**Kick-off: hanging delta robot for carton packing**

Our packing customers still fill cartons by hand. They need a four-axis delta robot that hangs from the cell's roof, takes bags and small boxes off a belt, turns them and sets them in cartons. We plan 300 a year.

**Work**
- The belt and carton places are fixed. The tool flange must cover a 1,200 mm circle from 980 to 1,150 mm below the mounting face, narrowing to 850 mm at 1,300 mm.
- Payload is 3 kg rated with the gripper and 5 kg at most. The 5 kg is to be moved at 4 g.
- The flange bears 250 N down or 200 N sideways anywhere in that space.
- A standard pick cycle (25 mm up, 305 across, 25 down, and back) with 3 kg takes 0.5 s.
- The product turns 180 degrees either way. Positions repeat within 0.5 mm.

**Fit**
- The roof frame has flat pads with M14 threads, 20 mm deep, on a 420 mm square.
- Grippers follow ISO 9409-1-31.5-4-M5.
- The cell's cable ends in a 40-contact plug of size 16B. Drives and controller stand in a separate cabinet.
- Supply is 220 V, 2.5 kW. Mass is 80 kg at most.

**Surroundings**
- Dust and splashes: IP54. No lubricant may drop on the product.
- If power fails, the arms must not fall.
- A collision with a carton should not break the linkage.
- Routine service is done from below, with the robot hanging.

**Money and making**
- The aim is a works cost of 6,500 dollars without the cabinet.
- We are a machine builder with a machining hall and a small assembly team. Tooling must pay for itself at this volume, and one fitter with a hoist builds each robot.

---

**How far the linkage must stretch**

The far edge of the working space sets the arm and rod lengths. I put the shoulders 168 mm from the centre and 258 mm under the mounting face, and the platform's balls 65 mm from the tool axis and 61 mm above the flange. At 1,300 mm depth and 425 mm radius, the arm on the far side must span 425 + 168 - 65 = 528 mm across and 981 mm down, or 1,114 mm. An arm of 320 mm and rods of 850 mm make 1,170 mm.

Rods of 750 mm would give 1,070 mm and fall short. Arms of 400 mm with 770 mm rods reach as far, but the same rod force then acts on a lever 25% longer. I keep the arms short.

**Three drives round one bowl**

Each arm needs torque, speed and little backlash. A 750 W servo gives 7.16 N m at its peak. Through a 30:1 planetary reducer at 95% that is 204 N m, with 68 N m rated and 600 degrees per second. With 250 N down at the centre, each arm asks about 28 N m. The edge of the circle is far harder, because the far arm hangs almost plumb and a side load reaches the rods multiplied. I estimate 190 N m there, with acceleration limited as described below. That is only 7% under the peak and over the reducer's 110 N m rating, so it too calls for stronger drives. A 20:1 reducer would peak at 136 N m. Direct drive would need a special large motor and breaks the cost aim.

Reducer, adapter and motor are 277 mm long in line. I lay each drive along its own shoulder axis, which needs no bevel gears or belts. The three axes cross 291 mm from the arms, and the drives reach 324 mm. As all three point the same way round, each passes through an empty stretch of its neighbour's axis.

The arm motors have spring-applied brakes for a power failure. A crossed roller bearing in each reducer carries the overhung arm.

**A casting that is frame, housing and seal**

The base is one A356 sand casting: a bowl with 13 mm walls, three drive housings and four lugs. A weldment of 5 mm steel would weigh 39 kg/m² against 35 for 13 mm aluminium, and would need long curved seams and stress relief before boring. A die for a part this large won't pay at 300 a year. Sand cores form the hollow, and the seats, threads and sealing faces are milled.

The M14 x 65 screws pass the lugs and enter the frame by 18 mm. An aluminium hub carries each arm through the housing wall in a lip seal, which also keeps the reducer's grease away from the product. Moulded ABS covers close the housings. Their moulds part at the rim and need no slides.

**Arms that are hollow where they can be**

The upper arms are A356 castings too, 55 mm high and 50 mm wide. Unequal pull in the two rods twists the beam, so it should stay a closed section. A core leaves a box with 4 mm side walls and takes out 132 x 22 x 46 mm, about 0.35 kg per arm. Two cup plugs close the core's holes. Six M8 screws hold the arm, its hub and the reducer's output together.

**Rods that let go in a crash**

The rods are bought carbon tubes, 16 x 12 mm, cut to 770 mm and bonded 32 mm deep into turned sockets. Between balls, one buckles at π² x 120,000 x 2,199 / 850² = 3,600 N. I estimate 1,090 N for the 200 N side load at the lower edge. Aluminium tube of that size would buckle at 2,100 N and weigh about 70% more.

Closed rod ends would bend the rods in a collision. I use open cups on 16 mm balls, drawn together by one spring at each end of a pair. Ten coils of 2.5 mm wire give 22.5 N/mm. With 4.5 mm of stretch and 75 N wound in, each pulls about 177 N. Hardened 420 stainless balls run dry in turned acetal liners, so these joints need no grease above the product. A screw in the socket's dome jacks out a worn liner.

**Turning the product**

A telescopic shaft from the base would keep the fourth motor off the platform. At 980 mm depth and 600 mm radius, its joints would have to bend by 45 degrees, and its splines would slide above the food. I put a 100 W servo with a 10:1 reducer on the platform instead. That adds 0.87 kg to the moving mass, but gives 3 N m rated, 9 N m peak and 360 degrees each way.

The reducer's two 6003 bearings stand 18 mm apart. With 200 N acting 100 mm under the flange, the lower one carries 200 x 152 / 18 = 1,690 N of its 3,250 N static rating.

The platform is milled from 6061 plate. A moulded can covers the motor, tapered so that the rods pass it.

**Cables that move and cables that don't**

The 16B socket sits in a recess cut into the side of the rim, and fixed leads run from it to keyed motor plugs. The fourth axis has two 4.5 mm robot cables in a loose braid, tied to one arm and one rod. They are rated for bends of 27 mm, and I route them for 28 mm or more. A rubber boot under a saddle grips them on the platform.

The harness plugs in under the base, and the can lifts off without wires. It can therefore be changed as one spare with the base shut.

**Building and servicing it**

The fitter hangs the base first, then slides in the assembled drives, fits hubs and arms, wires the bowl and closes it. The platform is built on the bench. The rods go onto their balls, both brackets are threaded into each spring's eyes, and the second bracket is pulled over its rollers.

The encoders' backup cell sits on a plate in the base's floor, behind four screws, and comes down from below. A capacitor holds the turn count for a quarter of an hour meanwhile. The top lid is only for wiring the robot.

**Check against the brief**

- Working space: met. It is 1,200 mm across from 955 to 1,167 mm, narrowing to 900 mm at 1,317 mm.
- 5 kg at 4 g: missed toward the edge. The controller eases off once the lowest arm is 70 degrees down, to 1.8 g from 85 degrees. At the edge of the circle that arm is already 77 degrees down at 980 mm depth. Before release the arms need stronger servos and reducers that keep up 4 g right to the edge, and the linkage, too soft there for fast moves, has to be stiffened and checked with them. Both changes will draw on the 8 kg left under the mass limit and on the cost aim, the drives also on the 2.5 kW. Neither is in the model yet, which still has the 750 W servos, the 30:1 reducers and the soft linkage.
- 250 N down and 200 N sideways: to be tested, above all at the lower edge. The linkage is soft there, with an estimated 6 to 7 mm of give under the side load, so it suits slow moves only.
- Cycle of 0.5 s with 3 kg: to be tested. I estimate a peak of 95 N m per arm.
- Turning: met, 360 degrees each way.
- Repeatability: to be tested. The reducer's 3 arcmin are 0.28 mm at the elbow, but at the circle's lower rim two arms' play can add up to about 1.2 mm at the flange. The new reducers need less play.
- Mass: met, 72 kg.
- Supply: 220 V met. The 2.5 kW is to be tested; the motors' rated outputs add up to 2,350 W before losses, so the draw over a cycle has to be worked out first.
- IP54, holding after a power failure and shedding the rods in a crash: to be tested.
- No lubricant over the product: the ball joints run dry; the arms' lip seals and the tool reducer, which has only its sealed bearings, are to be tested.
- Frame, gripper and plug interfaces: met, with holes on a 420 mm square, four M5 on 31.5 mm round a 20 mm pilot, and a 40-pin 16B socket.
- Service from below: met for the backup cell, harness, liners and springs.
- One fitter with a hoist: to be tried on the first robot.
- Cost: not costed, nor is the tooling's payback at 300 a year; both need quotes. Standard servos and reducers, bought tube, sand castings and cover moulds without slides serve it.

Three points stay open. The rods pass the can by only about 3.5 mm; unless a sum with the linkage's give shows them clear, the can must be slimmer. The harness has almost no reserve in its bends and is a wearing part, so it needs wider bows. A crash overstretches the springs, so they are changed afterwards; springs with more travel are needed.

design.py (build123d, millimetres) builds the pieces and their assembly, and ends with product, the parts list, where each made piece names the folder of its shop programs. Part 1 of 3:

FILE: design.py
"""Warsonco WSC-1200D: four-axis delta robot for packing cartons, 1200 mm working diameter, 3 kg rated."""

import functools
import math
from types import SimpleNamespace

from build123d import *


# ---------------------------------------------------------------- skeleton
LIMBS = (0, 120, 240)  # right, rear and left arm
SHOULDER_R, SHOULDER_DROP = 168, 258
ARM, DIP = 320, 6  # shoulder to elbow; the balls lie DIP degrees under the level beam
ROD, PAIR, WRIST_R = 850, 105, 65
ELBOW_X, ELBOW_Z = ARM * math.cos(math.radians(DIP)), -ARM * math.sin(math.radians(DIP))
LEAN = math.degrees(math.asin((SHOULDER_R + ELBOW_X - WRIST_R) / ROD))
PLATFORM_Z = 61  # the balls over the tool flange's face, which is z = 0
SHOULDER_Z = PLATFORM_Z + ROD * math.cos(math.radians(LEAN)) - ELBOW_Z
CEILING = SHOULDER_Z + SHOULDER_DROP
# The controller keeps the flange within 1200 mm across from 955 to 1167 under the mounting face, narrowing to 900 at 1317.
# Load diagram: the linkage carries the loads of "spec" all over that space. As two arms near plumb, the drives' peak no longer gives 5 kg its 4 g,
# so the controller eases off from 4 g with the lowest arm 70 degrees down to 1.8 g from 85 on: a drive then gives 190 N m at most, and a rod carries about 800 N.
SPACE_R, SPACE_TOP = 600, 955
ARM_UP, ARM_DOWN, SIDE_SWING = 42, 100, 45  # from level; that space needs them; the arm meets the base at 44 up, and a stud its liner at 47

# ---------------------------------------------------------------- base; z = 0 is the mounting face, t runs along a shoulder axis
RIM_R, RIM_TOP, RIM_LOW, CONE, DRAFT = 274, -15, -88, 40, 1.5
WALL, POD_WALL = 13, 10
EDGE_BREAK = 0.4  # on the cut edges of base and upper arm that a hand or a cable meets; it isn't drawn
COLUMN_R, COLUMN_LOW, COLUMN_EDGE = 118, -310, 28
LUG_SQUARE, LUG_TURN, LUG_LOW = 420, -13, -46
LUG_R = LUG_SQUARE / math.sqrt(2)
LUG_TIP, LUG_NOSE, LUG_ROOT, LUG_HALF, LUG_BLEND = 319, 34, 250, 66, 12
LUG_EDGE, LUG_FILLET = 3, 6
PARTING = LUG_LOW + LUG_EDGE
LUG_HOLE, LUG_SPOT_D, LUG_SEAT = 15.5, 30, LUG_LOW + 1.5
MOUNTING_SCREW = 65  # 18 mm of it enter the flat, tapped pads of the cell's steel frame
POD_W, POD_H, POD_R = 154, 214, 72
FACE_T, WEB_T, SEAM_T, FLARE, HOUSING_BLEND = 32, 102, 152, 48, 10
NICHE_R, NICHE_Z = 80, -127  # the corner cut out of the cone over each cover
BAY_TURN, BAY_R, BAY_HALF, BAY_TOP = 210, 238, 80, -36  # recess for the connector
DECK, HATCH_R, LID_R, LID_SEAT, LID_SCREW_R, LID_SCREWS = 20, 200, 226, -19, 214, 12  # the lid is for wiring the robot, and stays shut in service
NOTCH_D, NOTCH_DEEP, NOTCHES = 25, 6, (LID_R + 6, 2, 135)  # for a finger under the lid's edge: radius, count, first angle
GAP_D, SEAT_D, SEAL_T, SEAT_T = 94, 100, 36, 66  # hub's passage, bore for seal and reducer, and their two shoulders
SPOT_D, DRIVE_SCREW_R, DRIVE_DOWEL_TURN = 130, 58, 60
GASKET, GASKET_FITTED = 1.5, 1.2  # nitrile, under the can and the socket
FOAM, FOAM_FITTED = 2, 1.3  # closed-cell foam; a rebate or the cover's pads set its squeeze
LID_REBATE_R, PLATE_REBATE, PAD_W, PAD_IN = 209, (124, 52, 11), 8, 1.5  # a pad ends so far inside its screw's axis
COVER_SCREWS = [(x * (POD_W / 2 - 5), y * 27.5) for x in (1, -1) for y in (1, -1)] + [(0, y * (POD_H / 2 - 5)) for y in (1, -1)]
PLATE_W, PLATE_H, PLATE_T, PLATE_Z, PLATE_SCREWS = 148, 62, 4.76, -75, (132, 46)
WINDOW, LID_T, INNER_RIB = (114, 42), 3.04, 11
# Bulkhead socket of size 16B: cut-out 82 x 35, four M4 on 103 x 32
SOCKET_CUTOUT, SOCKET_SCREWS, SOCKET_FLANGE = (82, 35), (103, 32), (113, 43)
BOARD_W, BOARD_H, BOARD_R, BOARD_T, BOARD_HOLES, STANDOFF = 80, 50, 3, 1.6, (72, 42), 12
CELL_AT, CELL_PEGS = (-16, 7), [(2.75, 6), (49.23, -6)]  # the AA holder's plus pad, and its two fixing holes from there
BOARD_PLUGS = [(-27, y) for y in (-12, -4, 4, 12)]  # one for each encoder
# The column's floor has the moving cable's socket and, beside it, the opening for the encoders' cell
FLOOR_TURN, OUTLET_OFF, OUTLET_D, FINE_PITCH = 15, 46, 25, 1.5
SERVICE_OFF, SERVICE_PLATE, SERVICE_WINDOW, SERVICE_REBATE, SERVICE_SCREWS = 20, (138, 78, 12), (104, 58, 6), (116, 70, 11), (127, 48)
BOARD_X, SERVICE_STUD, LID_STUD = -9, (42, 8), (-130, -25)
EARTH_TURNS, EARTH_R, EARTH_Z, EARTH_SPOT = (201, 195, 189), 186, -29, 16  # for the supply, the lid and the service plate

# ---------------------------------------------------------------- motor cover; z runs from its rim to its end
COVER_LONG, COVER_WALL, COVER_RIM, COVER_END_R = 197, 3, 5, 42
COVER_SKIRT = [(1.2, COVER_RIM), (2.8, 32), (7.2, 62), (12, 90), (14.2, 112), (15.6, 150)]  # (narrower than the pod by, z)
SCOOP_R, SCOOP_DRAFT = 11, 1
COVER_BLEND, LEDGE_BLEND, WASHER_SEAT = 1.5, 1.2, 4.6  # inside corners: in and behind a scoop, on the rim's ledge; a scoop's floor is flat so far round its screw

# ---------------------------------------------------------------- upper arm; x runs out along the beam, y along the shoulder axis
BEAM_H, BEAM_W, TIP_W, TIP_R, FLARE_FROM = 55, 50, 64, 8, 212
ROOT_R, ROOT_BLEND, ROOT_RECESS_D, ROOT_RECESS, ROOT_BORE = 44, 70, 80, 17.5, 44
BACK_KNEE, BACK_R, BELLY_KNEE, BELLY_R = 257, 120, 284, 70
FLANGE, WEB, TIP_WEB, RIB, POCKET_END, POCKET_EDGE = 4.5, 30, 9, 9, 301, 4.5  # a web is measured over the floors of its two recesses
TIP_RIB, TIP_RIB_W, TIP_RIB_LEAN = 251, 5, 12
# Between its eyes the web is cored out, so that the beam is a closed box; cup plugs DIN 443 shut the core's two holes in the underside
BOX_WALL, BOX_H, BOX_ENDS, BOX_EDGE = 4, 46, (92, 224), 4
CORE_HOLES, CORE_PLUG_D, CORE_PLUG_H, CORE_PLUG_T, CORE_PLUG_PRESS = (118, 198), 18, 5, 0.8, 0.08
EYES = [(60, 20, 20, 6), (78, 17, 19, 8), (240, 19, 22, 7)]  # x, boss, its height, hole: the zeroing pin's, and two for cable ties
EYE_BLEND, ZERO_LEAD = 3, 1.5
SWELL = 0.4  # the outline stands so much larger in the middle plane, where the draft begins
HUB_D, HUB_END_T, HUB_SCREW_R, HUB_DOWEL_TURN = 80, 47, 31.5, 30
OUTPUT_PILOT = 40
PLAY = 0.04  # comes off each spigot

# ---------------------------------------------------------------- ball joints and forearms; a socket's origin is the ball's centre
BALL_D, BALL_PLAY, NECK_D, NECK_BLEND, STUD_AF, STUD_HEX, STUD_THREAD = 16, 0.12, 8, 1.5, 13, 5, 16
RELIEF_D, RELIEF_W, RELIEF_BLEND = 6.4, 2.5, 0.5
STUD_OUT = (PAIR - TIP_W) / 2
HEAD_D, SLEEVE_D, SOCKET_LONG, THROAT_D = 26, 18.5, 72, 16
THROAT_BLEND = 8  # the head runs into the throat without a notch, as the rod's pull bends the cup's rim there
LINER_D, LINER_LONG, LINER_PRESS = 19, 6, 0.05  # the press closes the cup by as much, which leaves the ball 0.07 of play
LINER_LIP, LINER_WRAP, SEAT_LEAD = 1.4, 0.8, 0.3  # liner and socket end flush, so far past the ball's centre; the cup is round to LINER_WRAP and straight from there
# The cups are open, so that a crash throws the rods off; each pair's spring keeps the balls seated in them
EJECT_D, DIRT_D, DIRT_LOW = 3, 6, -8.2  # an M3 screw in the dome jacks a worn liner out; a pocket in the cup's floor takes wear dust
TUBE_D, TUBE_BORE, TUBE_IN, GLUE = 16, 12, 32, 0.1  # a rod buckles at 3600 N
PIN_Z, PIN_FLAT, ROLLER_FLAT, RAMP, RAMP_BLEND = 30, 8, (19, 4), (15.5, 24), 6
ROLLER_D, ROLLER_LONG, ROLLER_BORE, GROOVE_D, GROOVE_W = 11, 8, 4.2, 7.4, 3
WIRE, APEX, BRACKET_BEND = 2.5, 27.5, 5
SPRING_D, SPRING_WIRE, SPRING_COILS = 14, 2.5, 10
SPRING_FREE = 2 * SPRING_D + SPRING_COILS * SPRING_WIRE  # close wound; it pulls with about 175 N as fitted
SPRING_TENSION = 75  # newtons wound into the closed coils

# ---------------------------------------------------------------- platform; z = 0 is the plane of the balls
PLATFORM_T, PLATFORM_R, BAR_R = 10, 49.5, 8
SLOT_W, SLOT_LONG, SLOT_R = 6, 44, 53.5  # a window behind each bar
CAN_TOP, CAN_TOP_D, CAN_FOOT_D, CAN_EDGE = 114, 72, 82, 16  # drawn in at the top, which the rods pass by 3.5 mm at the rim of the working space
CAN_T, CAN_FLANGE_D, CAN_FLANGE_EDGE, CAN_SCREW_R = 2.5, 99, 0.8, 45.5
# The harness comes in on the platform itself, under the rollers' sweep, through a rubber boot that a saddle holds down; a notch in the can closes over the boot
ENTRY_TURN, ENTRY_Z, LEAD_D, LEAD_PITCH = 180, 7, 4.5, 5.5  # the two cables lie side by side, so far over the platform
BOOT_W, BOOT_H, BOOT_R, BOOT_DRAFT, BOOT_SQUEEZE, BOOT_BEAD = 16, 12, 4.5, 5, 0.4, 1.2
BOOT_X, BOOT_NOSE = (31, 32.2, 40.5, 47, 55), (12, 6.5)  # from the tool axis: bead, shank, step onto the gasket, nose, mouth
SADDLE_W, SADDLE_H, SADDLE_T, SADDLE_R, SADDLE_SCREW_Y, SADDLE_SQUEEZE = 28, 15, 6.35, 1, 11, 1
CAN_FLAT_W, CAN_FLAT_R, CAN_FLAT_Z, CAN_FLAT_DRAFT, CAN_FLAT_EDGE, CAN_FLAT_BLEND, CAN_GASKET_BORE = 35, 43, 16, 1, 2, 1.5, 83  # a flat bay in the wall takes the saddle
DRIVE_TURN = 135  # the way that the tool motor's plugs face
BOND_R, BOND_TURN = 34.5, 105  # the platform's earth screw
TOOL_ZERO, TOOL_ZERO_D, TOOL_ZERO_DEEP = (-40, 0), 5, 6  # a gauge on the flange's pilot and dowel finds zero with a pin in this hole
NOSE_D, NOSE_LOW, WRIST_SCREW_R, SHAFT_D = 44, -34, 26, 14
# Tool flange ISO 9409-1-31.5-4-M5: 40 across, pilot 20 H7, four M5 and a 5 H7 dowel hole on 31.5
TOOL_D, TOOL_TOP, TOOL_LOW, TOOL_PILOT, TOOL_PILOT_DEEP, TOOL_SCREW_R, TOOL_SEAT = 40, -36, -PLATFORM_Z, 20, 5, 15.75, 15
SINK_D, SINK_UNDER = 11.6, 0.2  # the flange screw's head lies under the pilot's floor

# ---------------------------------------------------------------- drives; z runs from the output toward the encoder
ARM_RATIO, TOOL_RATIO, GEAR_YIELD = 30, 10, 0.95
# Servo flanges: 80 frame with pilot 70, four M6 on 90, shaft 19 x 35; 40 frame with pilot 30, four M4 on 46, shaft 8 x 25
ARM_SERVO = SimpleNamespace(frame=80, pilot=70, pilot_high=3, circle=90, screw=6, flange=8, shaft=19, shaft_long=35, key=6, room=70, front=(20, 47, 14), front_z=2, winding=(22, 84), magnets=41, rear=(12, 32, 10), rear_z=90, body=128, end=150, plug=(18, 22, 14), plug_z=(72, 139), rated=2.39, peak=7.16, rpm=3000)
TOOL_SERVO = SimpleNamespace(frame=40, pilot=30, pilot_high=2.5, circle=46, screw=4, flange=5, shaft=8, shaft_long=25, key=3, room=34, front=(9, 20, 6), front_z=1, winding=(11, 47), magnets=18, rear=(6, 17, 6), rear_z=50, body=58, end=76, plug=(9, 12, 8), plug_z=(32, 64), rated=0.32, peak=0.95, rpm=3000)
REDUCER_NOSE, REDUCER_FLANGE_D, REDUCER_FLANGE, REDUCER_LONG = 16, 128, 10, 72
OUTPUT_BEARING, OUTPUT_BEARING_Z = (60, 90, 13), -1  # crossed rollers, C0 24 kN: 900 N m of tilting moment, where the arm asks 210
INPUT_BEARING, INPUT_BEARING_Z = (30, 47, 9), 58
ADAPTER_D, ADAPTER_LONG, ADAPTER_FLANGE, ADAPTER_BORE, ADAPTER_SPIGOT, ADAPTER_SCREW_R = 102, 36, 10, 56, 3, 45
CLAMP_X, CLAMP_Z, KEY_HOLE = 15, 19, 11  # the input clamp's screw, over the reducer's back
TOOL_BEARING, TOOL_BEARING_Z = (17, 35, 10), (-32, -14)  # two 6003, C0 3.25 kN: 5 kg at 4 g, 100 mm under the flange, asks half of that
TOOL_MOTOR_Z, TOOL_CLAMP_X, TOOL_CLAMP_Z = 32, 7, 19
SLEEVE, WRIST_SLEEVE = 15, 10  # the loose braid over the fourth axis' two cables, and the close one from the last tie on
ROD_TIES, TIE_T = (80, 241, 604, 740), 1.2  # from the elbow

PITCH = {3: 0.5, 4: 0.7, 5: 0.8, 6: 1, 8: 1.25}
CLEAR = {3: 3.4, 4: 4.5, 5: 5.5, 6: 6.6, 8: 9}
TAP_DRILL = {3: 2.5, 4: 3.3, 5: 4.2, 6: 5, 8: 6.8}
WASHERS = {3: (3.2, 7, 0.5), 4: (4.3, 9, 0.8), 8: (8.4, 16, 1.6), 14: (15, 28, 2.5)}  # ISO 7089: bore, outside, thickness
POINT = math.tan(math.radians(31))  # a drill's point, per unit of radius
ON_FLOOR = (Align.CENTER, Align.CENTER, Align.MIN)
HANGING = (Align.CENTER, Align.CENTER, Align.MAX)


def tan(degrees):
    return math.tan(math.radians(degrees))


def polar(r, degrees):
    return r * math.cos(math.radians(degrees)), r * math.sin(math.radians(degrees))


def circle_of(r, count, first=0):
    return [polar(r, first + k * 360 / count) for k in range(count)]


def corners(w, h):
    return [(x * w / 2, y * h / 2) for x, y in ((1, 1), (-1, 1), (-1, -1), (1, -1))]


def turned(outline):
    """The solid of revolution about z with this outline of (radius, z)."""
    with BuildPart() as part:
        with BuildSketch(Plane.XZ):
            Polygon(*outline, align=None)
        revolve(axis=Axis.Z)
    return part.part


def ring(outer, inner, z0, z1):
    return turned([(inner / 2, z0), (outer / 2, z0), (outer / 2, z1), (inner / 2, z1)])


def drilled(d, depth):
    """A blind hole that runs down from z = 0 and ends in the drill's point."""
    return turned([(0, 0), (d / 2, 0), (d / 2, -depth), (0, -depth - d / 2 * POINT)])


def tap_drill_depth(d, depth):
    return depth + math.ceil(2 * PITCH[d])


def tapped(d, depth):
    """A blind metric thread that runs down from z = 0, with the tap drill's hole beyond it."""
    core, low = TAP_DRILL[d] / 2, -tap_drill_depth(d, depth)
    return turned([(0, 0), (d / 2, 0), (d / 2, -depth), (core, -depth), (core, low), (0, low - core * POINT)])


# ================================================================ base
def pod_plane(t, turn=0):
    """Across a shoulder axis: x toward the robot's centre, y up, z toward the motor cover."""
    return Plane(Rot(0, 0, turn) * Plane((SHOULDER_R, t, -SHOULDER_DROP), x_dir=(-1, 0, 0), z_dir=(0, 1, 0)).location)


def bay_plane(r):
    """The back of the connector's recess: y up, z outward."""
    return Plane(Rot(0, 0, BAY_TURN) * Plane((r, 0, PLATE_Z), x_dir=(0, 1, 0), z_dir=(1, 0, 0)).location)


OUTLET_AT = polar(OUTLET_OFF, FLOOR_TURN + 90)
SERVICE_FACE = Plane(Rot(0, 0, FLOOR_TURN) * Pos(0, -SERVICE_OFF, COLUMN_LOW) * Rot(180, 0, 0))  # z points down, out of the base


def bowl(wall):
    """Rim, cone and centre column; with a wall, the room inside them."""
    rim, low, top = RIM_R - wall, COLUMN_LOW + wall, RIM_TOP - (DECK if wall else 0)
    knee = RIM_LOW + wall * tan(45 - CONE / 2)
    foot, column = rim - (PARTING - knee) * tan(DRAFT), COLUMN_R - wall
    waist = knee - (foot - column) * tan(CONE)
    with BuildPart() as part:
        with BuildSketch(Plane.XZ) as section:
            Polygon((0, top), (0, low), (column - (waist - low) * tan(3), low), (column, waist), (foot, knee), (rim, PARTING), (rim - (top - PARTING) * tan(DRAFT), top), align=None)
            for z, radius in ((low, COLUMN_EDGE - wall), (waist, 20 + wall), (knee, 6), (top, 6 if wall else 3)):
                fillet([v for v in section.vertices() if v.X > 1 and abs(v.Y - z) < 0.01], radius)
        revolve(axis=Axis.Z)
        for turn in LIMBS:
            with Locations(Rot(0, 0, turn) * Pos(NICHE_R - wall, WEB_T - wall, NICHE_Z + wall)):
                add(rounded_block(300, 300, 200, 4 + wall, (Align.MIN, Align.MIN, Align.MAX)), mode=Mode.SUBTRACT)
        with Locations(Rot(0, 0, BAY_TURN) * Pos(BAY_R - 2 - wall, 0, BAY_TOP + 2 * wall)):
            add(rounded_block(100, 2 * (BAY_HALF + wall), 150, 3 + wall, (Align.MIN, Align.CENTER, Align.MAX)), mode=Mode.SUBTRACT)
    return part.part


def rounded_block(length, width, height, radius, align):
    with BuildPart() as part:
        Box(length, width, height, align=align)
        fillet(part.edges(), radius)
    return part.part


def housing(wall):
    """A drive's housing: a web that hangs from the cone and flares into the pod; with a wall, the room inside it."""
    half, low, end = POD_W / 2 - wall, -POD_H / 2 + wall, SEAM_T + 2 * wall
    straight, top = POD_H / 2 - POD_R, SHOULDER_DROP + RIM_LOW + 8
    with BuildPart() as flare:
        with BuildSketch(pod_plane(WEB_T - wall)):
            Rectangle(3 * POD_W, 3 * POD_H)
        extrude(amount=-WEB_T)
        with BuildSketch(pod_plane(WEB_T - wall)), Locations((0, -5)):
            RectangleRounded(2 * half + 1, POD_H - 2 * wall + 10, POD_R - wall)
        extrude(amount=end + wall - WEB_T)
        fillet(flare.faces().filter_by(Axis.Y).sort_by(Axis.Y)[1].inner_wires()[0].edges(), FLARE + wall)
    with BuildPart() as part:
        with BuildSketch(pod_plane(FACE_T + wall)) as face:
            Polygon((-half, top), (-half, low), (half, low), (half, straight + 10), (half + 40, top), align=None)
            fillet(face.vertices().group_by(Axis.Y)[0], POD_R - wall)
            fillet([v for v in face.vertices() if abs(v.Y - straight - 10) < 0.01], 40)
        extrude(amount=end - FACE_T - wall)
        fillet(part.faces().sort_by(Axis.Y)[0].edges().filter_by(lambda e: e.center().Z < RIM_LOW), 6)
        add(flare.part, mode=Mode.INTERSECT)
        if wall:  # the thick wall that carries the reducer
            with BuildSketch(pod_plane(FACE_T)), Locations((0, SPOT_D / 2 + 7 - POD_H / 2)):
                RectangleRounded(POD_W + 30, POD_H, POD_R)
            extrude(amount=SEAT_T - FACE_T + 2, mode=Mode.SUBTRACT)
    return part.part


def lug_fillet(underside):
    """The blend from a lug's underside down into the rim."""
    r, low = RIM_R - 0.5, LUG_LOW - LUG_FILLET
    with BuildPart() as part:
        with BuildSketch(Plane.XZ):
            Polygon((r - 5, LUG_LOW), (r - 5, low), (r + LUG_FILLET, low), (r + LUG_FILLET, LUG_LOW), align=None)
            with Locations((r + LUG_FILLET, low)):
                Circle(LUG_FILLET, mode=Mode.SUBTRACT)
        revolve(axis=Axis.Z)
        extrude(underside, LUG_FILLET, taper=DRAFT, mode=Mode.INTERSECT)
    return part.part


def lug(top=0):
    """A mounting lug along +x, blended into the rim and drafted up from its rounded lower edge."""
    with BuildPart() as part:
        with BuildSketch(Plane.XY.offset(PARTING)) as plan:
            Polygon((LUG_ROOT, LUG_HALF), (LUG_ROOT, -LUG_HALF), (LUG_TIP, -LUG_NOSE), (LUG_TIP, LUG_NOSE), align=None)
            fillet(plan.vertices().group_by(Axis.X)[-1], LUG_NOSE)
            Circle(RIM_R - 0.5)
            fillet([v for v in plan.vertices() if v.X > 0 and abs(math.hypot(v.X, v.Y) - RIM_R + 0.5) < 0.01], LUG_BLEND)
            with Locations((LUG_ROOT, 0)):
                Rectangle(100, 2 * LUG_HALF, align=(Align.MIN, Align.CENTER), mode=Mode.INTERSECT)
            fillet(plan.vertices().group_by(Axis.X)[0], 6)
        extrude(plan.sketch, -LUG_EDGE)
        fillet(part.faces().sort_by(Axis.Z)[0].edges(), LUG_EDGE - 0.1)
        add(lug_fillet(part.faces().sort_by(Axis.Z)[0]))
        extrude(plan.sketch, top - PARTING, taper=DRAFT)
    return part.part


def blend_zones():
    """Round the web's two straight sides, and round the top of its flare."""
    return [Solid.make_box(200, t1 - t0, -70 - low, Plane((95, t0, low))) for t0, t1, low in ((10, WEB_T - 2, -280), (WEB_T - 2, WEB_T + 33, -150))]


def housing_blends():
    """The skin in each zone, with the blend where the housing runs into cone and column."""
    body, web = bowl(0), housing(0)
    joined = body + web
    seams, blends = new_edges(body, web, combined=joined), []
    for zone in blend_zones():
        piece = (joined & zone).solid()
        blends.append(piece.fillet(HOUSING_BLEND, piece.edges().filter_by(lambda e: e.length > 3 and min(seam.distance_to(e @ 0.5) for seam in seams) < 0.01)))
    return blends


LUG_TURNS = [LUG_TURN + 90 * k for k in range(4)]


@functools.cache
def base_skin():
    with BuildPart() as part:
        add(bowl(0))
        with Locations(*[Rot(0, 0, turn) for turn in LIMBS]):
            add(housing(0))
            add(blend_zones(), mode=Mode.SUBTRACT)
            add(housing_blends())
        with Locations(*[Rot(0, 0, turn) for turn in LUG_TURNS]):
            add(lug())
        with BuildSketch(bay_plane(BAY_R - 3)):
            RectangleRounded(PLATE_W, PLATE_H, 8)
        extrude(amount=3)
    return part.part


@functools.cache
def base_room():
    """The hollow of the casting, with the hatch, the connector's window and the service opening."""
    with BuildPart() as part:
        add(bowl(WALL))
        with Locations(*[Rot(0, 0, turn) for turn in LIMBS]):
            add(housing(POD_WALL))
        with Locations((0, 0, RIM_TOP - DECK - 1)):
            Cylinder(HATCH_R, DECK + 2, align=ON_FLOOR)
        with Locations(Rot(0, 0, EARTH_TURNS[1]) * Pos(EARTH_R - 13, 0, EARTH_Z + 2)):  # a ledge for the earth screws
            add(rounded_block(45, 66, 14, 3, (Align.MIN, Align.CENTER, Align.MAX)), mode=Mode.SUBTRACT)
        for turn in LUG_TURNS:  # a rib behind each lug
            with Locations(Rot(0, 0, turn) * Pos(HATCH_R + 32, 0, RIM_TOP)):
                add(rounded_block(40, INNER_RIB, 110, 4, (Align.MIN, Align.CENTER, Align.MAX)), mode=Mode.SUBTRACT)
        with BuildSketch(bay_plane(BAY_R - WALL - 4)):
            RectangleRounded(*WINDOW, 6)
        extrude(amount=WALL + 10)
        with BuildSketch(SERVICE_FACE.offset(5)):
            RectangleRounded(*SERVICE_WINDOW)
        extrude(amount=-WALL - 7)
    return part.part


EARTH_SCREWS = [polar(EARTH_R, turn) for turn in EARTH_TURNS]
SERVICE_THREAD, ZERO_DEEP = 8.5, 12
DRIVE_SCREWS = circle_of(DRIVE_SCREW_R, 6, 30)
DRIVE_DOWEL = polar(DRIVE_SCREW_R, DRIVE_DOWEL_TURN)
SEAT_BORE = [(0, FACE_T - 1), (GAP_D / 2, FACE_T - 1), (GAP_D / 2, SEAL_T), (SEAT_D / 2, SEAL_T), (SEAT_D / 2, SEAT_T - 1), (SEAT_D / 2 + 1, SEAT_T), (SPOT_D / 2, SEAT_T), (SPOT_D / 2, SEAT_T + 3), (0, SEAT_T + 3)]


def make_base():
    with BuildPart() as part:
        add(base_skin())
        add(base_room(), mode=Mode.SUBTRACT)
        # top: lugs, the lid's seat, the earth screws' ledge
        with PolarLocations(LUG_R, 4, LUG_TURN):
            Cylinder(LUG_HOLE / 2, -LUG_LOW + 1, align=HANGING, mode=Mode.SUBTRACT)
            with Locations((0, 0, LUG_SEAT)):
                Cylinder(LUG_SPOT_D / 2, 3, align=HANGING, mode=Mode.SUBTRACT)
        with Locations((0, 0, LID_SEAT)):
            Cylinder(LID_R + 1, 10, align=ON_FLOOR, mode=Mode.SUBTRACT)
            with Locations(*circle_of(LID_SCREW_R, LID_SCREWS)):
                add(tapped(5, 10), mode=Mode.SUBTRACT)
            Cylinder(LID_REBATE_R, FOAM_FITTED, align=HANGING, mode=Mode.SUBTRACT)
            with Locations(*circle_of(*NOTCHES)):
                Cylinder(NOTCH_D / 2, 2 * NOTCH_DEEP, mode=Mode.SUBTRACT)
        with Locations((0, 0, EARTH_Z)), Locations(*EARTH_SCREWS):
            Cylinder(EARTH_SPOT / 2, 5, align=ON_FLOOR, mode=Mode.SUBTRACT)
            Cylinder(2.5, 15, align=HANGING, mode=Mode.SUBTRACT)
        # pods: the reducer's seat with its screws and dowel, the cover's screws, the zeroing pin's hole, reamed 6 H7 like the arm's
        for turn in LIMBS:
            with Locations(pod_plane(0, turn)):
                add(turned(SEAT_BORE), mode=Mode.SUBTRACT)
            with Locations(pod_plane(SEAT_T, turn)):
                with Locations(*DRIVE_SCREWS):
                    add(tapped(6, 14), mode=Mode.SUBTRACT)
                with Locations(DRIVE_DOWEL):
                    add(drilled(5, 10), mode=Mode.SUBTRACT)
            with Locations(pod_plane(SEAM_T, turn)), Locations(*COVER_SCREWS):
                add(tapped(4, 12), mode=Mode.SUBTRACT)
            with Locations(pod_plane(FACE_T, turn)), Locations(Pos(-EYES[0][0], 0) * Rot(180, 0, 0)):
                add(drilled(EYES[0][3], ZERO_DEEP), mode=Mode.SUBTRACT)
        with Locations(bay_plane(BAY_R)), Locations(*corners(*PLATE_SCREWS)):
            add(tapped(5, 10), mode=Mode.SUBTRACT)
        with BuildSketch(bay_plane(BAY_R)):
            RectangleRounded(*PLATE_REBATE)
        extrude(amount=-FOAM_FITTED, mode=Mode.SUBTRACT)
        # floor: the moving cable's socket, the service plate's screws and gasket
        with Locations((*OUTLET_AT, COLUMN_LOW)):
            Cylinder(OUTLET_D / 2, 2 * WALL + 2, mode=Mode.SUBTRACT)
        with Locations(SERVICE_FACE), Locations(*corners(*SERVICE_SCREWS)):
            add(tapped(4, SERVICE_THREAD), mode=Mode.SUBTRACT)
        with BuildSketch(SERVICE_FACE):
            RectangleRounded(*SERVICE_REBATE)
        extrude(amount=-FOAM_FITTED, mode=Mode.SUBTRACT)
    return part.part


def cover_skin(wall):
    """The cover's outside, or with a wall its inside: one outline carried round the pod's rounded section."""
    x, y, r = POD_W / 2 - POD_R, POD_H / 2 - POD_R, POD_R - wall
    skirt = [(r - less, z) for less, z in COVER_SKIRT]
    end, corner = COVER_LONG - wall, COVER_END_R - wall
    slope = Vector(-tan(2), 1).normalized()
    with BuildSketch(Plane.XZ) as outline:
        with BuildLine():
            Spline(*skirt, tangents=[slope, slope])
            Polyline(skirt[-1], (skirt[-1][0] - (end - skirt[-1][1]) * tan(2), end), (0, end), (0, 0), *([(skirt[0][0] + COVER_RIM * tan(2), 0)] if wall else [(r + 0.3, 0), (r + 0.2, COVER_RIM)]), skirt[0])
        make_face()
        fillet(outline.vertices().group_by(Axis.Y)[-1].sort_by(Axis.X)[-1], corner)
        if not wall:
            fillet(outline.vertices().sort_by_distance((*skirt[0], 0))[0], LEDGE_BLEND)
    with BuildPart() as part:
        Box(2 * x, 2 * y, end, align=ON_FLOOR)
        for k, (at, run) in enumerate(zip(corners(2 * x, 2 * y), (2 * y, 2 * x) * 2)):
            place = Pos(*at) * Rot(0, 0, 90 * k)
            revolve(place * outline.sketch, Axis((*at, 0), (0, 0, 1)), 90)
            extrude(place * outline.sketch, run, dir=(*polar(1, 90 * k - 90), 0))
    return part.part


COVER_SEATS = [Pos(x, y) * Rot(0, 0, 90 - math.copysign(90, x) if x else math.copysign(90, y)) for x, y in COVER_SCREWS]  # x points outward


def scoops(wall):
    """The grooves that give the key its way to the six screws."""
    low, out = -1 if wall else COVER_RIM, SCOOP_R - COVER_BLEND - WASHER_SEAT
    with BuildPart() as scoop:
        add(turned([(0, low), (SCOOP_R + wall + (low - COVER_RIM) * tan(SCOOP_DRAFT), low), (SCOOP_R + wall + 140 * tan(SCOOP_DRAFT), COVER_RIM + 140), (0, COVER_RIM + 140)]))
        if not wall:
            fillet(scoop.edges().sort_by(Axis.Z)[0], COVER_BLEND)
    with BuildPart() as part:
        with Locations(*COVER_SEATS), Locations((out, 0)):
            add(scoop.part)
    return part.part


@functools.cache
def cover_room():
    with BuildPart() as part:
        add(cover_skin(COVER_WALL))
        add(scoops(COVER_WALL), mode=Mode.SUBTRACT)
        fillet(part.edges(Select.NEW).filter_by(lambda e: e.center().Z > 1), COVER_BLEND)
    return part.part


def cover_pads():
    # The cover stands on these, one at each screw
    with BuildPart() as part:
        with BuildSketch(), Locations(*COVER_SEATS):
            with Locations((-PAD_IN, 0)):
                Rectangle(PAD_IN + 4.5, PAD_W, align=(Align.MIN, Align.CENTER))
            Circle(CLEAR[4] / 2, mode=Mode.SUBTRACT)
        extrude(amount=-FOAM_FITTED)
    return part.part


def make_motor_cover():
    with BuildPart() as part:
        add(cover_skin(0))
        add(scoops(0), mode=Mode.SUBTRACT)
        add(cover_room(), mode=Mode.SUBTRACT)
        add(cover_pads())
        with Locations(*COVER_SCREWS):
            Cylinder(CLEAR[4] / 2, COVER_RIM, align=ON_FLOOR, mode=Mode.SUBTRACT)
    return part.part


# ================================================================ upper arm
def arm_outline(less=0):
    """The arm seen along the shoulder axis, smaller all round by `less`."""
    top, tip, root = BEAM_H / 2 - less, TIP_R - less, ROOT_R - less

    def knee(x, side):
        """The corner where the beam's edge turns toward the tip, and the point where it meets the tip's round."""
        dx, dz = ELBOW_X - x, ELBOW_Z - side * BEAM_H / 2
        slope = math.degrees(math.atan2(dz, dx) + side * math.asin(TIP_R / math.hypot(dx, dz)))
        u, v = polar(tip, slope + side * 90)
        return (x + side * less * tan(slope / 2), side * top), (ELBOW_X + u, ELBOW_Z + v)

    (back, nose), (belly, chin) = knee(BACK_KNEE, 1), knee(BELLY_KNEE, -1)
    start = math.sqrt(root**2 - top**2)
    with BuildSketch() as sketch:
        with BuildLine():
            Polyline(nose, back, (start, top))
            ThreePointArc((start, top), (-root, 0), (start, -top))
            Polyline((start, -top), belly, chin)
            ThreePointArc(chin, (ELBOW_X + tip, ELBOW_Z), nose)
        make_face()
        for at, radius in ((back, BACK_R - less), (belly, BELLY_R + less), ((start, top), ROOT_BLEND + less), ((start, -top), ROOT_BLEND + less)):
            fillet(sketch.vertices().sort_by_distance((*at, 0))[0], radius)
    return sketch.sketch


def arm_plan():
    """The half of the arm on the -y side, seen from above: parallel flanges that flare to the tip."""
    with BuildSketch() as sketch:
        with BuildLine():
            Polyline((FLARE_FROM, -BEAM_W / 2), (-ROOT_R - 5, -BEAM_W / 2), (-ROOT_R - 5, 0), (ARM + 15, 0), (ARM + 15, -TIP_W / 2), (ELBOW_X - TIP_R - 2, -TIP_W / 2))
            Spline((FLARE_FROM, -BEAM_W / 2), (ELBOW_X - TIP_R - 2, -TIP_W / 2), tangents=[(1, 0), (1, -0.22)])
        make_face()
    return sketch.sketch


def arm_field(side):
    """The outline of a recess between the flanges: from the root to the leaning rib (-1), or from that rib to the tip (1)."""
    rib = Pos(TIP_RIB, 0) * Rot(0, 0, -TIP_RIB_LEAN) * Pos(side * TIP_RIB_W / 2, 0)
    with BuildSketch() as field:
        add(arm_outline(FLANGE + 0.4))
        Circle(ROOT_R, mode=Mode.SUBTRACT)
        with Locations((POCKET_END, -20)):
            Rectangle(60, 120, rotation=-25, align=(Align.MIN, Align.CENTER), mode=Mode.SUBTRACT)
        with Locations(rib):
            Rectangle(ARM, ARM, align=(Align.MIN if side > 0 else Align.MAX, Align.CENTER), mode=Mode.INTERSECT)
        fillet([v for v in field.vertices() if abs((rib.inverse() * Pos(v)).position.X) < 0.01], POCKET_EDGE + 0.5)
        fillet(field.edges().sort_by(Axis.X)[-1].vertices() if side > 0 else field.vertices().group_by(Axis.X)[0], POCKET_EDGE + 0.5)
    return field.sketch


def arm_pockets():
    """The recesses of one side: a long, shallow one with its ribs and eyes, and a deep one in the tip."""
    with BuildPart() as part:
        for side, web in ((-1, WEB), (1, TIP_WEB)):
            extrude(Plane.XZ.offset(web / 2) * arm_field(side), (TIP_W - web) / 2 + 5, dir=(0, -1, 0), taper=-DRAFT)
            fillet(part.faces().filter_by(Axis.Y).sort_by(Axis.Y)[-1].edges(), POCKET_EDGE)
            if side < 0:
                for x, wide, high in ((EYES[0][0], RIB, EYES[0][2] - 2), (TIP_RIB, 3 * RIB, EYES[2][2] - 2)):
                    with BuildSketch(Plane.XY) as rib:
                        Polygon((x - wide / 2, 0), (x - wide / 2 + 0.7, -high), (x + wide / 2 - 0.7, -high), (x + wide / 2, 0), align=None)
                        fillet(rib.vertices().group_by(Axis.Y)[0], 2.5)
                    extrude(amount=BEAM_H, both=True, mode=Mode.SUBTRACT)
        for x, boss, high, _ in EYES:
            with BuildSketch(Plane.XY) as eye, Locations((x, 0)):
                foot = boss / 2 + EYE_BLEND + 1
                Polygon((0, 0), (0, -high), (boss / 2 - 0.2, -high), (boss / 2 + 0.3, 0.2 - WEB / 2), (foot, 0.2 - WEB / 2), (foot, 0), align=None)
                fillet(eye.vertices().sort_by_distance((x + boss / 2, -WEB / 2, 0))[0], EYE_BLEND)
                fillet(eye.vertices().sort_by_distance((x + boss / 2, -high, 0))[0], 1)
            revolve(axis=Axis((x, 0, 0), (0, 1, 0)), mode=Mode.SUBTRACT)
    return part.part


@functools.cache
def arm_blank():
    """The arm's outside as it is cast, drafted both ways from its middle plane."""
    with BuildPart() as part:
        extrude(Plane.XZ * arm_outline(-SWELL), TIP_W / 2 + 4, dir=(0, -1, 0), taper=DRAFT)
        extrude(arm_plan(), BEAM_H, both=True, mode=Mode.INTERSECT)
        add(arm_pockets(), mode=Mode.SUBTRACT)
        mirror(about=Plane.XZ)
    return part.part


def arm_room():
    """The hollow of the beam."""
    with BuildPart() as part:
        with Locations((BOX_ENDS[0], 0)):
            add(rounded_block(BOX_ENDS[1] - BOX_ENDS[0], WEB - 2 * BOX_WALL, BOX_H, BOX_EDGE, (Align.MIN, Align.CENTER, Align.CENTER)))
    return part.part


HUB_SCREWS = circle_of(HUB_SCREW_R, 6)
HUB_DOWEL = polar(HUB_SCREW_R, HUB_DOWEL_TURN)
ARM_FACE = Plane((0, BEAM_W / 2, 0), x_dir=(-1, 0, 0), z_dir=(0, 1, 0))


def make_upper_arm():
    with BuildPart() as part:
        add(arm_blank())
        add(arm_room(), mode=Mode.SUBTRACT)
        with Locations(*[(x, 0, BOX_EDGE - BOX_H / 2) for x in CORE_HOLES]):
            Cylinder(CORE_PLUG_D / 2, BEAM_H, align=HANGING, mode=Mode.SUBTRACT)
        with Locations(ARM_FACE):
            low = ROOT_RECESS - BEAM_W
            add(turned([(0, 0), (ROOT_BORE / 2 + 0.5, 0), (ROOT_BORE / 2, -0.5), (ROOT_BORE / 2, low), (ROOT_RECESS_D / 2, low), (ROOT_RECESS_D / 2, -BEAM_W), (0, -BEAM_W)]), mode=Mode.SUBTRACT)
            with Locations(*HUB_SCREWS):
                Hole(CLEAR[8] / 2)
            with Locations(HUB_DOWEL):
                add(drilled(6, 12), mode=Mode.SUBTRACT)
            for x, *_, hole in EYES:
                with Locations((-x, 0)):
                    Hole(hole / 2)
        x, _, high, hole = EYES[0]
        with Locations(Plane.XZ), Locations((x, 0, high)):
            Cone(hole / 2, hole / 2 + ZERO_LEAD, ZERO_LEAD, align=HANGING, mode=Mode.SUBTRACT)
        for side in (1, -1):
            with Locations(Plane((ELBOW_X, side * TIP_W / 2, ELBOW_Z), z_dir=(0, side, 0))):
                add(tapped(8, STUD_THREAD + 2), mode=Mode.SUBTRACT)
    return part.part


# ================================================================ ball joints and forearms
STUD_NECK_END = math.sqrt(((BALL_D - BALL_PLAY) / 2) ** 2 - (NECK_D / 2) ** 2)


def stud_shank():
    """(radius, z) from the neck on: cone, collar, thread relief and thread."""
    end, collar, under = STUD_OUT + STUD_THREAD, STUD_AF / math.sqrt(3), STUD_OUT - STUD_HEX
    return [(NECK_D / 2, under - collar + NECK_D / 2), (collar, under), (collar, STUD_OUT), (RELIEF_D / 2, STUD_OUT), (RELIEF_D / 2, STUD_OUT + RELIEF_W), (4, STUD_OUT + RELIEF_W), (4, end - 1), (3, end)]


def make_ball_stud():
    """The ball at the origin, the shank along +z."""
    r = (BALL_D - BALL_PLAY) / 2
    with BuildPart() as part:
        with BuildSketch(Plane.XZ) as section:
            with BuildLine():
                ThreePointArc((0, -r), (r, 0), (NECK_D / 2, STUD_NECK_END))
                Polyline((NECK_D / 2, STUD_NECK_END), *stud_shank(), (0, STUD_OUT + STUD_THREAD), (0, -r))
            make_face()
            for corner in ((NECK_D / 2, STUD_NECK_END), stud_shank()[0]):
                fillet(section.vertices().sort_by_distance((*corner, 0))[0], NECK_BLEND)
            for corner in stud_shank()[3:5]:
                fillet(section.vertices().sort_by_distance((*corner, 0))[0], RELIEF_BLEND)
        revolve(axis=Axis.Z)
        with BuildSketch(Plane.XY.offset(STUD_NECK_END + 1)):
            Circle(BALL_D)
            RegularPolygon(STUD_AF / 2, 6, major_radius=False, mode=Mode.SUBTRACT)
        extrude(amount=STUD_OUT, mode=Mode.SUBTRACT)
    return part.part


def socket_outline():
    """The socket's turned outside, from the top of its dome to the sleeve's mouth."""
    throat = (THROAT_D / 2, -math.sqrt((HEAD_D / 2) ** 2 - (THROAT_D / 2) ** 2))
    with BuildLine() as line:
        ThreePointArc((0, HEAD_D / 2), (HEAD_D / 2, 0), throat)
        Polyline(throat, (SLEEVE_D / 2, -RAMP[1]), (SLEEVE_D / 2, 0.5 - SOCKET_LONG), (SLEEVE_D / 2 - 0.3, -SOCKET_LONG))
        fillet(line.vertices().sort_by_distance((*throat, 0))[0], THROAT_BLEND)
    return line.wire()


def socket_relief():
    """What is milled off the open side, as (y, z): down to the liner's lip, with a ramp up to the sleeve."""
    with BuildSketch() as sketch:
        Polygon((LINER_LIP, HEAD_D), (LINER_LIP, -RAMP[0]), (LINER_LIP + HEAD_D, -RAMP[0] - HEAD_D * (RAMP[1] - RAMP[0]) / (SLEEVE_D / 2 - LINER_LIP)), (LINER_LIP + HEAD_D, HEAD_D), align=None)
        fillet(sketch.vertices().sort_by_distance((LINER_LIP, -RAMP[0], 0))[0], RAMP_BLEND)
    return sketch.sketch


def make_socket():
    """The sleeve hangs along -z and the cup opens toward +y."""
    bore = TUBE_D + 2 * GLUE
    with BuildPart() as part:
        with BuildSketch(Plane.XZ):
            with BuildLine():
                add(socket_outline())
                Polyline((SLEEVE_D / 2 - 0.3, -SOCKET_LONG), (bore / 2 + 0.3, -SOCKET_LONG), (bore / 2, 0.3 - SOCKET_LONG), (bore / 2, TUBE_IN - SOCKET_LONG), (0, TUBE_IN - SOCKET_LONG), (0, HEAD_D / 2))
            make_face()
        revolve(axis=Axis.Z)
        extrude(Plane.YZ * socket_relief(), HEAD_D, both=True, mode=Mode.SUBTRACT)
        with Locations(Rot(-90, 0, 0)):
            add(turned([(0, LINER_LIP + 1), (LINER_D / 2 + SEAT_LEAD, LINER_LIP), (LINER_D / 2, LINER_LIP - SEAT_LEAD), (LINER_D / 2, -LINER_LONG), (0, -LINER_LONG - LINER_D / 2 * POINT)]), mode=Mode.SUBTRACT)
            Cylinder(EJECT_D / 2, HEAD_D, align=HANGING, mode=Mode.SUBTRACT)
        with Locations((0, 0, -PIN_Z)):
            Cylinder(2, HEAD_D, rotation=(0, 90, 0), mode=Mode.SUBTRACT)
        with BuildSketch(Plane.XZ):  # a flat for each roller
            with Locations(*[(x * (PIN_FLAT + 5), -PIN_Z) for x in (1, -1)]):
                RectangleRounded(10, *ROLLER_FLAT)
        extrude(amount=HEAD_D, both=True, mode=Mode.SUBTRACT)
    return part.part


LINER_BACK = -LINER_LONG - (LINER_D / 2 - EJECT_D) * POINT
LINER_MOUTH = math.sqrt((BALL_D / 2) ** 2 - LINER_WRAP**2)


def liner_outline():
    """(radius, z) from the lip down the outside: the press fit, its lead-in, and the cone that stops it."""
    r = (LINER_D + LINER_PRESS) / 2
    return [(r - 0.2, LINER_LIP), (r, LINER_LIP - 0.2), (r, 1 - LINER_LONG), (r - 0.4, -LINER_LONG - (LINER_D / 2 - r + 0.4) * POINT), (EJECT_D, LINER_BACK), (0, LINER_BACK)]


def make_liner():
    """The cup opens toward +z."""
    with BuildPart() as part:
        add(turned([(0, LINER_LIP), *liner_outline()]))
        Sphere(BALL_D / 2, mode=Mode.SUBTRACT)
        Cylinder(LINER_MOUTH, LINER_LIP, align=ON_FLOOR, mode=Mode.SUBTRACT)
        Cylinder(DIRT_D / 2, -DIRT_LOW, align=HANGING, mode=Mode.SUBTRACT)
    return part.part


GROOVE_Z = ROLLER_LONG - 2 - GROOVE_W / 2


def make_roller():
    """It is screwed fast to its socket, and the bracket's hook rocks in its groove."""
    low, high, r = GROOVE_Z - GROOVE_W / 2, GROOVE_Z + GROOVE_W / 2, ROLLER_D / 2
    with BuildPart() as part:
        Cylinder(r, ROLLER_LONG, align=ON_FLOOR)
        chamfer(part.edges().sort_by(Axis.Z)[-1], 0.6)
        add(ring(ROLLER_D + 2, GROOVE_D, low, high), mode=Mode.SUBTRACT)
        Hole(ROLLER_BORE / 2)
    return part.part


HOOK_R, HOOK_WRAP, HOOK_TAIL = (GROOVE_D + WIRE) / 2 + 0.05, 180, 1.5  # the tails are short, so that the hooks pass over the rollers without overstretching the spring
BRACKET_HALF = PIN_FLAT + GROOVE_Z
BRACKET_TILT = math.degrees(math.asin(HOOK_R / APEX))
BRACKET_REACH = math.sqrt(APEX**2 - HOOK_R**2)
BRACKET_VEE = 55  # each leg turns in by so much


def bracket_legs():
    """Straight lengths of the wire: from a hook to its knee, and from there to the bend at the apex."""
    v = math.radians(BRACKET_VEE)
    knee, apex = (BRACKET_BEND * (1 - math.cos(v)), BRACKET_BEND * math.sin(v)), (BRACKET_BEND * math.cos(v), BRACKET_BEND * (1 - math.sin(v)))
    slant = (BRACKET_HALF - knee[0] - apex[0]) / math.sin(v)
    return BRACKET_REACH - knee[1] - apex[1] - slant * math.cos(v), slant


def bracket_steps():
    """The wire from end to end, as (feed, turn about the wire, bend, radius)."""
    leg, slant = bracket_legs()
    return [(HOOK_TAIL, 0, HOOK_WRAP, HOOK_R), (leg, 90, BRACKET_VEE, BRACKET_BEND), (slant, 0, 180 - 2 * BRACKET_VEE, BRACKET_BEND), (slant, 0, BRACKET_VEE, BRACKET_BEND), (leg, -90, HOOK_WRAP, HOOK_R), (HOOK_TAIL, 0, 0, 0)]


def bracket_start():
    """Where the wire begins, its heading, and the side of its first bend."""
    along, up = Vector(0, *polar(1, -BRACKET_TILT)), Vector(0, *polar(1, 90 - BRACKET_TILT))
    return Vector(BRACKET_HALF, 0, 0) - up * HOOK_R + along * HOOK_TAIL, -along, up


def make_spring_bracket():
    """Two hooks about the x axis, and a vee whose apex lies on +y."""
    at, heading, side = bracket_start()
    with BuildPart() as part:
        with BuildLine() as path:
            for feed, turn, bend, radius in bracket_steps():
                Line(at, at := at + heading * feed)
                if bend:
                    side = side.rotate(Axis((0, 0, 0), heading), turn)
                    centre, about = at + side * radius, Axis((0, 0, 0), heading.cross(side))
                    ThreePointArc(at, centre - side.rotate(about, bend / 2) * radius, at := centre - side.rotate(about, bend) * radius)
                    heading, side = heading.rotate(about, bend), side.rotate(about, bend)
        with BuildSketch(Plane(bracket_start()[0], z_dir=bracket_start()[1])):
            Circle(WIRE / 2)
        sweep(path=path.wire())
    return part.part


SPRING_FITTED = PAIR - 2 * APEX + WIRE + 2 * SPRING_WIRE + 0.04  # over the hooks

def make_spring():
    """A tension spring along z, with a hook at each end."""
    r = (SPRING_D - SPRING_WIRE) / 2
    coil = SPRING_FITTED - 2 * SPRING_D
    with BuildPart() as part:
        with BuildLine() as helix:
            Helix(coil / SPRING_COILS, coil, r, (0, 0, SPRING_D))
        with BuildSketch(Plane(helix.line @ 0, z_dir=helix.line % 0)):
            Circle(SPRING_WIRE / 2)
        sweep(is_frenet=True)
        for z, out in ((SPRING_D / 2, -1), (SPRING_FITTED - SPRING_D / 2, 1)):
            with BuildLine(Plane.XZ) as hook:
                Line((r, z - out * (SPRING_D / 2 + 0.3)), (r, z))
                CenterArc((0, z), r, 0, out * 240)
            with BuildSketch(Plane.XY.offset(z - out * (SPRING_D / 2 + 0.3))), Locations((r, 0)):
                Circle(SPRING_WIRE / 2 - 0.01)
            sweep(path=hook.wire())
    return part.part


TUBE_LONG = ROD - 2 * (SOCKET_LONG - TUBE_IN)


def make_rod_tube():
    return ring(TUBE_D, TUBE_BORE, -TUBE_LONG, 0)


# ================================================================ platform
def platform_outline():
    """Three bars on a round plate."""
    with BuildSketch() as sketch:
        Circle(PLATFORM_R)
        with PolarLocations(0, 3):
            Rectangle(WRIST_R + BAR_R, TIP_W, align=(Align.MIN, Align.CENTER))
        fillet([v for v in sketch.vertices() if math.hypot(v.X, v.Y) < PLATFORM_R + 1], 6.5)
    return sketch.sketch


CAN_SCREWS = circle_of(CAN_SCREW_R, 6, 30)
WRIST_SCREWS = circle_of(WRIST_SCREW_R, 4, DRIVE_TURN)
ENTRY_FACE = Pos(0, 0, PLATFORM_T / 2) * Rot(0, 0, ENTRY_TURN)  # on the platform's top, x outward along the cables
SADDLE_SCREWS = [(BOOT_X[1] + SADDLE_T / 2, side * SADDLE_SCREW_Y) for side in (1, -1)]
BLIND_THREAD = 6


def make_platform():
    with BuildPart() as part:
        extrude(platform_outline(), PLATFORM_T / 2, both=True)
        for turn in LIMBS:
            with Locations(Rot(0, 0, turn) * Pos(WRIST_R, 0)):
                Box(2 * BAR_R, TIP_W, 2 * BAR_R, align=(Align.MIN, Align.CENTER, Align.CENTER), mode=Mode.SUBTRACT)
                Cylinder(BAR_R, TIP_W, rotation=(90, 0, 0))
                with Locations((-BAR_R / 2, 0)):
                    Box(BAR_R, TIP_W, 2 * BAR_R)
                for side in (1, -1):
                    with Locations(Pos(0, side * TIP_W / 2) * Rot(-90 * side, 0, 0)):
                        add(tapped(8, STUD_THREAD + 2), mode=Mode.SUBTRACT)
        top = PLATFORM_T / 2
        add(turned([(0, top), (NOSE_D / 2 + 0.5, top), (NOSE_D / 2, top - 0.5), (NOSE_D / 2, -top), (0, -top)]), mode=Mode.SUBTRACT)
        with Locations(*WRIST_SCREWS):
            Hole(2)
        with Locations(*CAN_SCREWS):
            Hole(1.5)
        with Locations((*polar(BOND_R, BOND_TURN), top), *[ENTRY_FACE * Pos(x, y) for x, y in SADDLE_SCREWS]):
            add(tapped(3, BLIND_THREAD), mode=Mode.SUBTRACT)
        with Locations(Pos(*TOOL_ZERO, -top) * Rot(180, 0, 0)):
            add(drilled(TOOL_ZERO_D, TOOL_ZERO_DEEP), mode=Mode.SUBTRACT)
        with BuildSketch(), PolarLocations(SLOT_R, 3):
            SlotOverall(SLOT_LONG, SLOT_W, rotation=90)
        extrude(amount=top, both=True, mode=Mode.SUBTRACT)
    return part.part


def boot_section(less=0, low=0):
    """The boot's arch, seen along the cables, from a height over the platform; smaller at its sides and top by `less`."""
    half, top = BOOT_W / 2 - less, BOOT_H - less
    with BuildSketch() as sketch:
        Polygon(*[(side * (half - z * tan(BOOT_DRAFT)), z) for side, z in ((-1, low), (1, low), (1, top), (-1, top))], align=None)
        fillet(sketch.vertices().group_by(Axis.Y)[-1], BOOT_R - less)
    return sketch.sketch


BOOT_HOLES = [(side * LEAD_PITCH / 2, ENTRY_Z) for side in (1, -1)]


def make_cable_boot():
    """Seal, grip and bend protector in one; x runs outward from the tool axis, and z = 0 lies on the platform."""
    bead, shank, step, nose, mouth = BOOT_X
    with BuildPart() as part:
        for start, end, section in ((bead, shank, boot_section(-BOOT_BEAD)), (shank, step, boot_section()), (step, nose, boot_section(low=GASKET_FITTED))):
            extrude(Plane.YZ.offset(start) * section, end - start, dir=(1, 0, 0))
        for x, more in ((nose, 2.5), (mouth, 0)):
            with BuildSketch(Plane.YZ.offset(x)), Locations((0, ENTRY_Z)):
                SlotOverall(BOOT_NOSE[0] + more, BOOT_NOSE[1] + more)
        loft()
        with BuildSketch(Plane.YZ.offset(bead)), Locations(*BOOT_HOLES):
            Circle(LEAD_D / 2)
        extrude(amount=mouth - bead, mode=Mode.SUBTRACT)
    return part.part


def make_cable_saddle():
    """As it is cut, flat on z = 0; its feet stand on y = 0 and set how far it squeezes the boot onto the cables."""
    with BuildPart() as part:
        with BuildSketch() as outline:
            Rectangle(SADDLE_W, SADDLE_H, align=(Align.CENTER, Align.MIN))
            fillet(outline.vertices().group_by(Axis.Y)[-1], SADDLE_R)
            with Locations((0, -SADDLE_SQUEEZE)):
                add(boot_section(), mode=Mode.SUBTRACT)
        extrude(amount=SADDLE_T)
        with Locations(*[Pos(y, SADDLE_H, SADDLE_T / 2) * Rot(-90, 0, 0) for _, y in SADDLE_SCREWS]):
            Hole(CLEAR[3] / 2)
    return part.part


CAN_LOW = PLATFORM_T / 2 + GASKET_FITTED
CAN_HIGH = CAN_TOP - CAN_LOW
CAN_FLAT = Plane(Rot(0, 0, ENTRY_TURN) * Pos(CAN_FLAT_R, 0, CAN_FLAT_Z) * Rot(0, -CAN_FLAT_DRAFT, 0) * Plane.YZ.location)  # z outward


def can_notch():
    """Open toward the platform."""
    with BuildPart() as part:
        extrude(Plane(Pos(0, 0, -CAN_LOW) * ENTRY_FACE * Plane.YZ.offset(BOOT_X[1]).location) * boot_section(BOOT_SQUEEZE, GASKET_FITTED), BOOT_X[-1] - BOOT_X[1])
    return part.part


@functools.cache
def can_skin(wall):
    """The can's outside, or with a wall its inside; z = 0 is the underside of its flange."""
    top, foot, half = CAN_HIGH - wall, CAN_FOOT_D / 2 - wall, CAN_FLAT_W / 2 - wall
    with BuildPart() as part:
        with BuildSketch(Plane.XZ) as section:
            Polygon((0, 0), (foot, 0), (CAN_TOP_D / 2 - wall, top), (0, top), align=None)
            fillet(section.vertices().sort_by_distance((CAN_TOP_D / 2, top, 0))[0], CAN_EDGE - wall)
        revolve(axis=Axis.Z)
        with BuildSketch(CAN_FLAT.offset(-wall)) as flat:
            Polygon((-half - 0.5, -CAN_FLAT_Z - 5), (half + 0.5, -CAN_FLAT_Z - 5), (half - 0.5, half), (0.5 - half, half), align=None)
            fillet(flat.vertices().group_by(Axis.Y)[-1], half - 2)
        bay = extrude(amount=-15, mode=Mode.PRIVATE)
        add(bay.fillet(CAN_FLAT_EDGE - wall / 2, bay.faces().sort_by(CAN_FLAT.location.z_axis)[-1].edges()))
        split(bisect_by=Plane.XY)
        fillet(part.edges().filter_by(GeomType.BSPLINE), CAN_FLAT_BLEND)
    return part.part


@functools.cache
def can_outside():
    with BuildPart() as part:
        Cylinder(CAN_FLANGE_D / 2, CAN_T, align=ON_FLOOR)
        fillet(part.edges().sort_by(Axis.Z)[-1], CAN_FLANGE_EDGE)
        add(can_skin(0))
        fillet(part.faces().filter_by(Axis.Z).sort_by(Axis.Z)[1].inner_wires()[0].edges(), CAN_FLANGE_EDGE)
    return part.part


def make_motor_can():
    with BuildPart() as part:
        add(can_outside())
        add(can_skin(CAN_T), mode=Mode.SUBTRACT)
        with Locations(*CAN_SCREWS):
            Cylinder(CLEAR[3] / 2, CAN_T, align=ON_FLOOR, mode=Mode.SUBTRACT)
        add(can_notch(), mode=Mode.SUBTRACT)
    return part.part


TOOL_SCREWS = circle_of(TOOL_SCREW_R, 4, 45)
TOOL_KEY, TOOL_KEY_OUT = 5, SHAFT_D / 2 + 2  # parallel key DIN 6885, 5 x 5
KEY_SCREW = Pos(0, 0, TOOL_TOP - TOOL_LOW - TOOL_SEAT / 2) * Rot(0, 90, 0)  # a set screw on the key takes out its play


def tool_flange_outline():
    """(radius, z) up the outside, then down through the shaft's seat, the screw's hole, its countersink and the pilot."""
    high, r, pilot, seat = TOOL_TOP - TOOL_LOW, TOOL_D / 2, TOOL_PILOT / 2, SHAFT_D / 2
    return [(r - 0.5, 0), (r, 0.5), (r, high - 0.5), (r - 0.5, high), (seat + 0.5, high), (seat, high - 0.5), (seat, high - TOOL_SEAT),
            (CLEAR[5] / 2, high - TOOL_SEAT), (CLEAR[5] / 2, TOOL_PILOT_DEEP + (SINK_D - CLEAR[5]) / 2), (SINK_D / 2, TOOL_PILOT_DEEP), (pilot, TOOL_PILOT_DEEP), (pilot, 0.5), (pilot + 0.5, 0)]


def make_tool_flange():
    """Its face for the gripper is z = 0."""
    high = TOOL_TOP - TOOL_LOW
    with BuildPart() as part:
        with BuildSketch(Plane.XZ):
            Polygon(*tool_flange_outline(), align=None)
        revolve(axis=Axis.Z)
        with BuildSketch(Plane.XY.offset(high)), Locations((TOOL_KEY_OUT / 2, 0)):
            SlotCenterToCenter(TOOL_KEY_OUT, TOOL_KEY)
        extrude(amount=-TOOL_SEAT, mode=Mode.SUBTRACT)
        with Locations(KEY_SCREW):
            Cylinder(2.5, TOOL_D, align=ON_FLOOR, mode=Mode.SUBTRACT)
        with Locations(Rot(180, 0, 0)):
            with Locations(*TOOL_SCREWS):
                add(tapped(5, 9), mode=Mode.SUBTRACT)
            with Locations((-TOOL_SCREW_R, 0)):
                add(drilled(5, 8), mode=Mode.SUBTRACT)
    return part.part


# ================================================================ hub and adapter; z is t on the hub
HUB_BORE, HUB_SPIGOT = 28, 5


def hub_outline():
    """(radius, z) from the arm's end to the reducer's; the long chamfer leads the hub into its seal."""
    arm, out, r, z0, z1 = (ROOT_BORE - PLAY) / 2, (OUTPUT_PILOT - PLAY) / 2, HUB_D / 2, BEAM_W / 2, HUB_END_T
    return [(arm - 0.8, z0 - HUB_SPIGOT), (arm, z0 - HUB_SPIGOT + 0.8), (arm, z0), (r - 0.5, z0), (r, z0 + 0.5), (r, z1 - 2.5), (r - 1, z1), (out, z1), (out, z1 + HUB_SPIGOT - 0.8), (out - 0.8, z1 + HUB_SPIGOT)]


def make_arm_hub():
    with BuildPart() as part:
        with BuildSketch(Plane.XZ):
            Polygon((HUB_BORE / 2, BEAM_W / 2 - HUB_SPIGOT), *hub_outline(), (HUB_BORE / 2, HUB_END_T + HUB_SPIGOT), align=None)
        revolve(axis=Axis.Z)
        with Locations(*HUB_SCREWS):
            Hole(CLEAR[8] / 2)
        with Locations(HUB_DOWEL):
            Hole(3)
    return part.part


ADAPTER_SCREWS = circle_of(ADAPTER_SCREW_R, 4)


def servo_screws(s):
    return circle_of(s.circle / 2, 4, 45)


def adapter_outline():
    """(radius, z) from the reducer's spigot up the outside, then down into the motor's pilot bore."""
    r, spigot, pilot, bore, floor = ADAPTER_D / 2, (ARM_SERVO.pilot - PLAY) / 2, ARM_SERVO.pilot / 2, ADAPTER_BORE / 2, ADAPTER_LONG - ARM_SERVO.pilot_high - 1
    return [(bore, -ADAPTER_SPIGOT), (spigot - 0.5, -ADAPTER_SPIGOT), (spigot, 0.5 - ADAPTER_SPIGOT), (spigot, 0), (r - 0.5, 0), (r, 0.5), (r, ADAPTER_LONG - 0.5), (r - 0.5, ADAPTER_LONG),
            (pilot + 0.5, ADAPTER_LONG), (pilot, ADAPTER_LONG - 0.5), (pilot, floor), (bore, floor)]
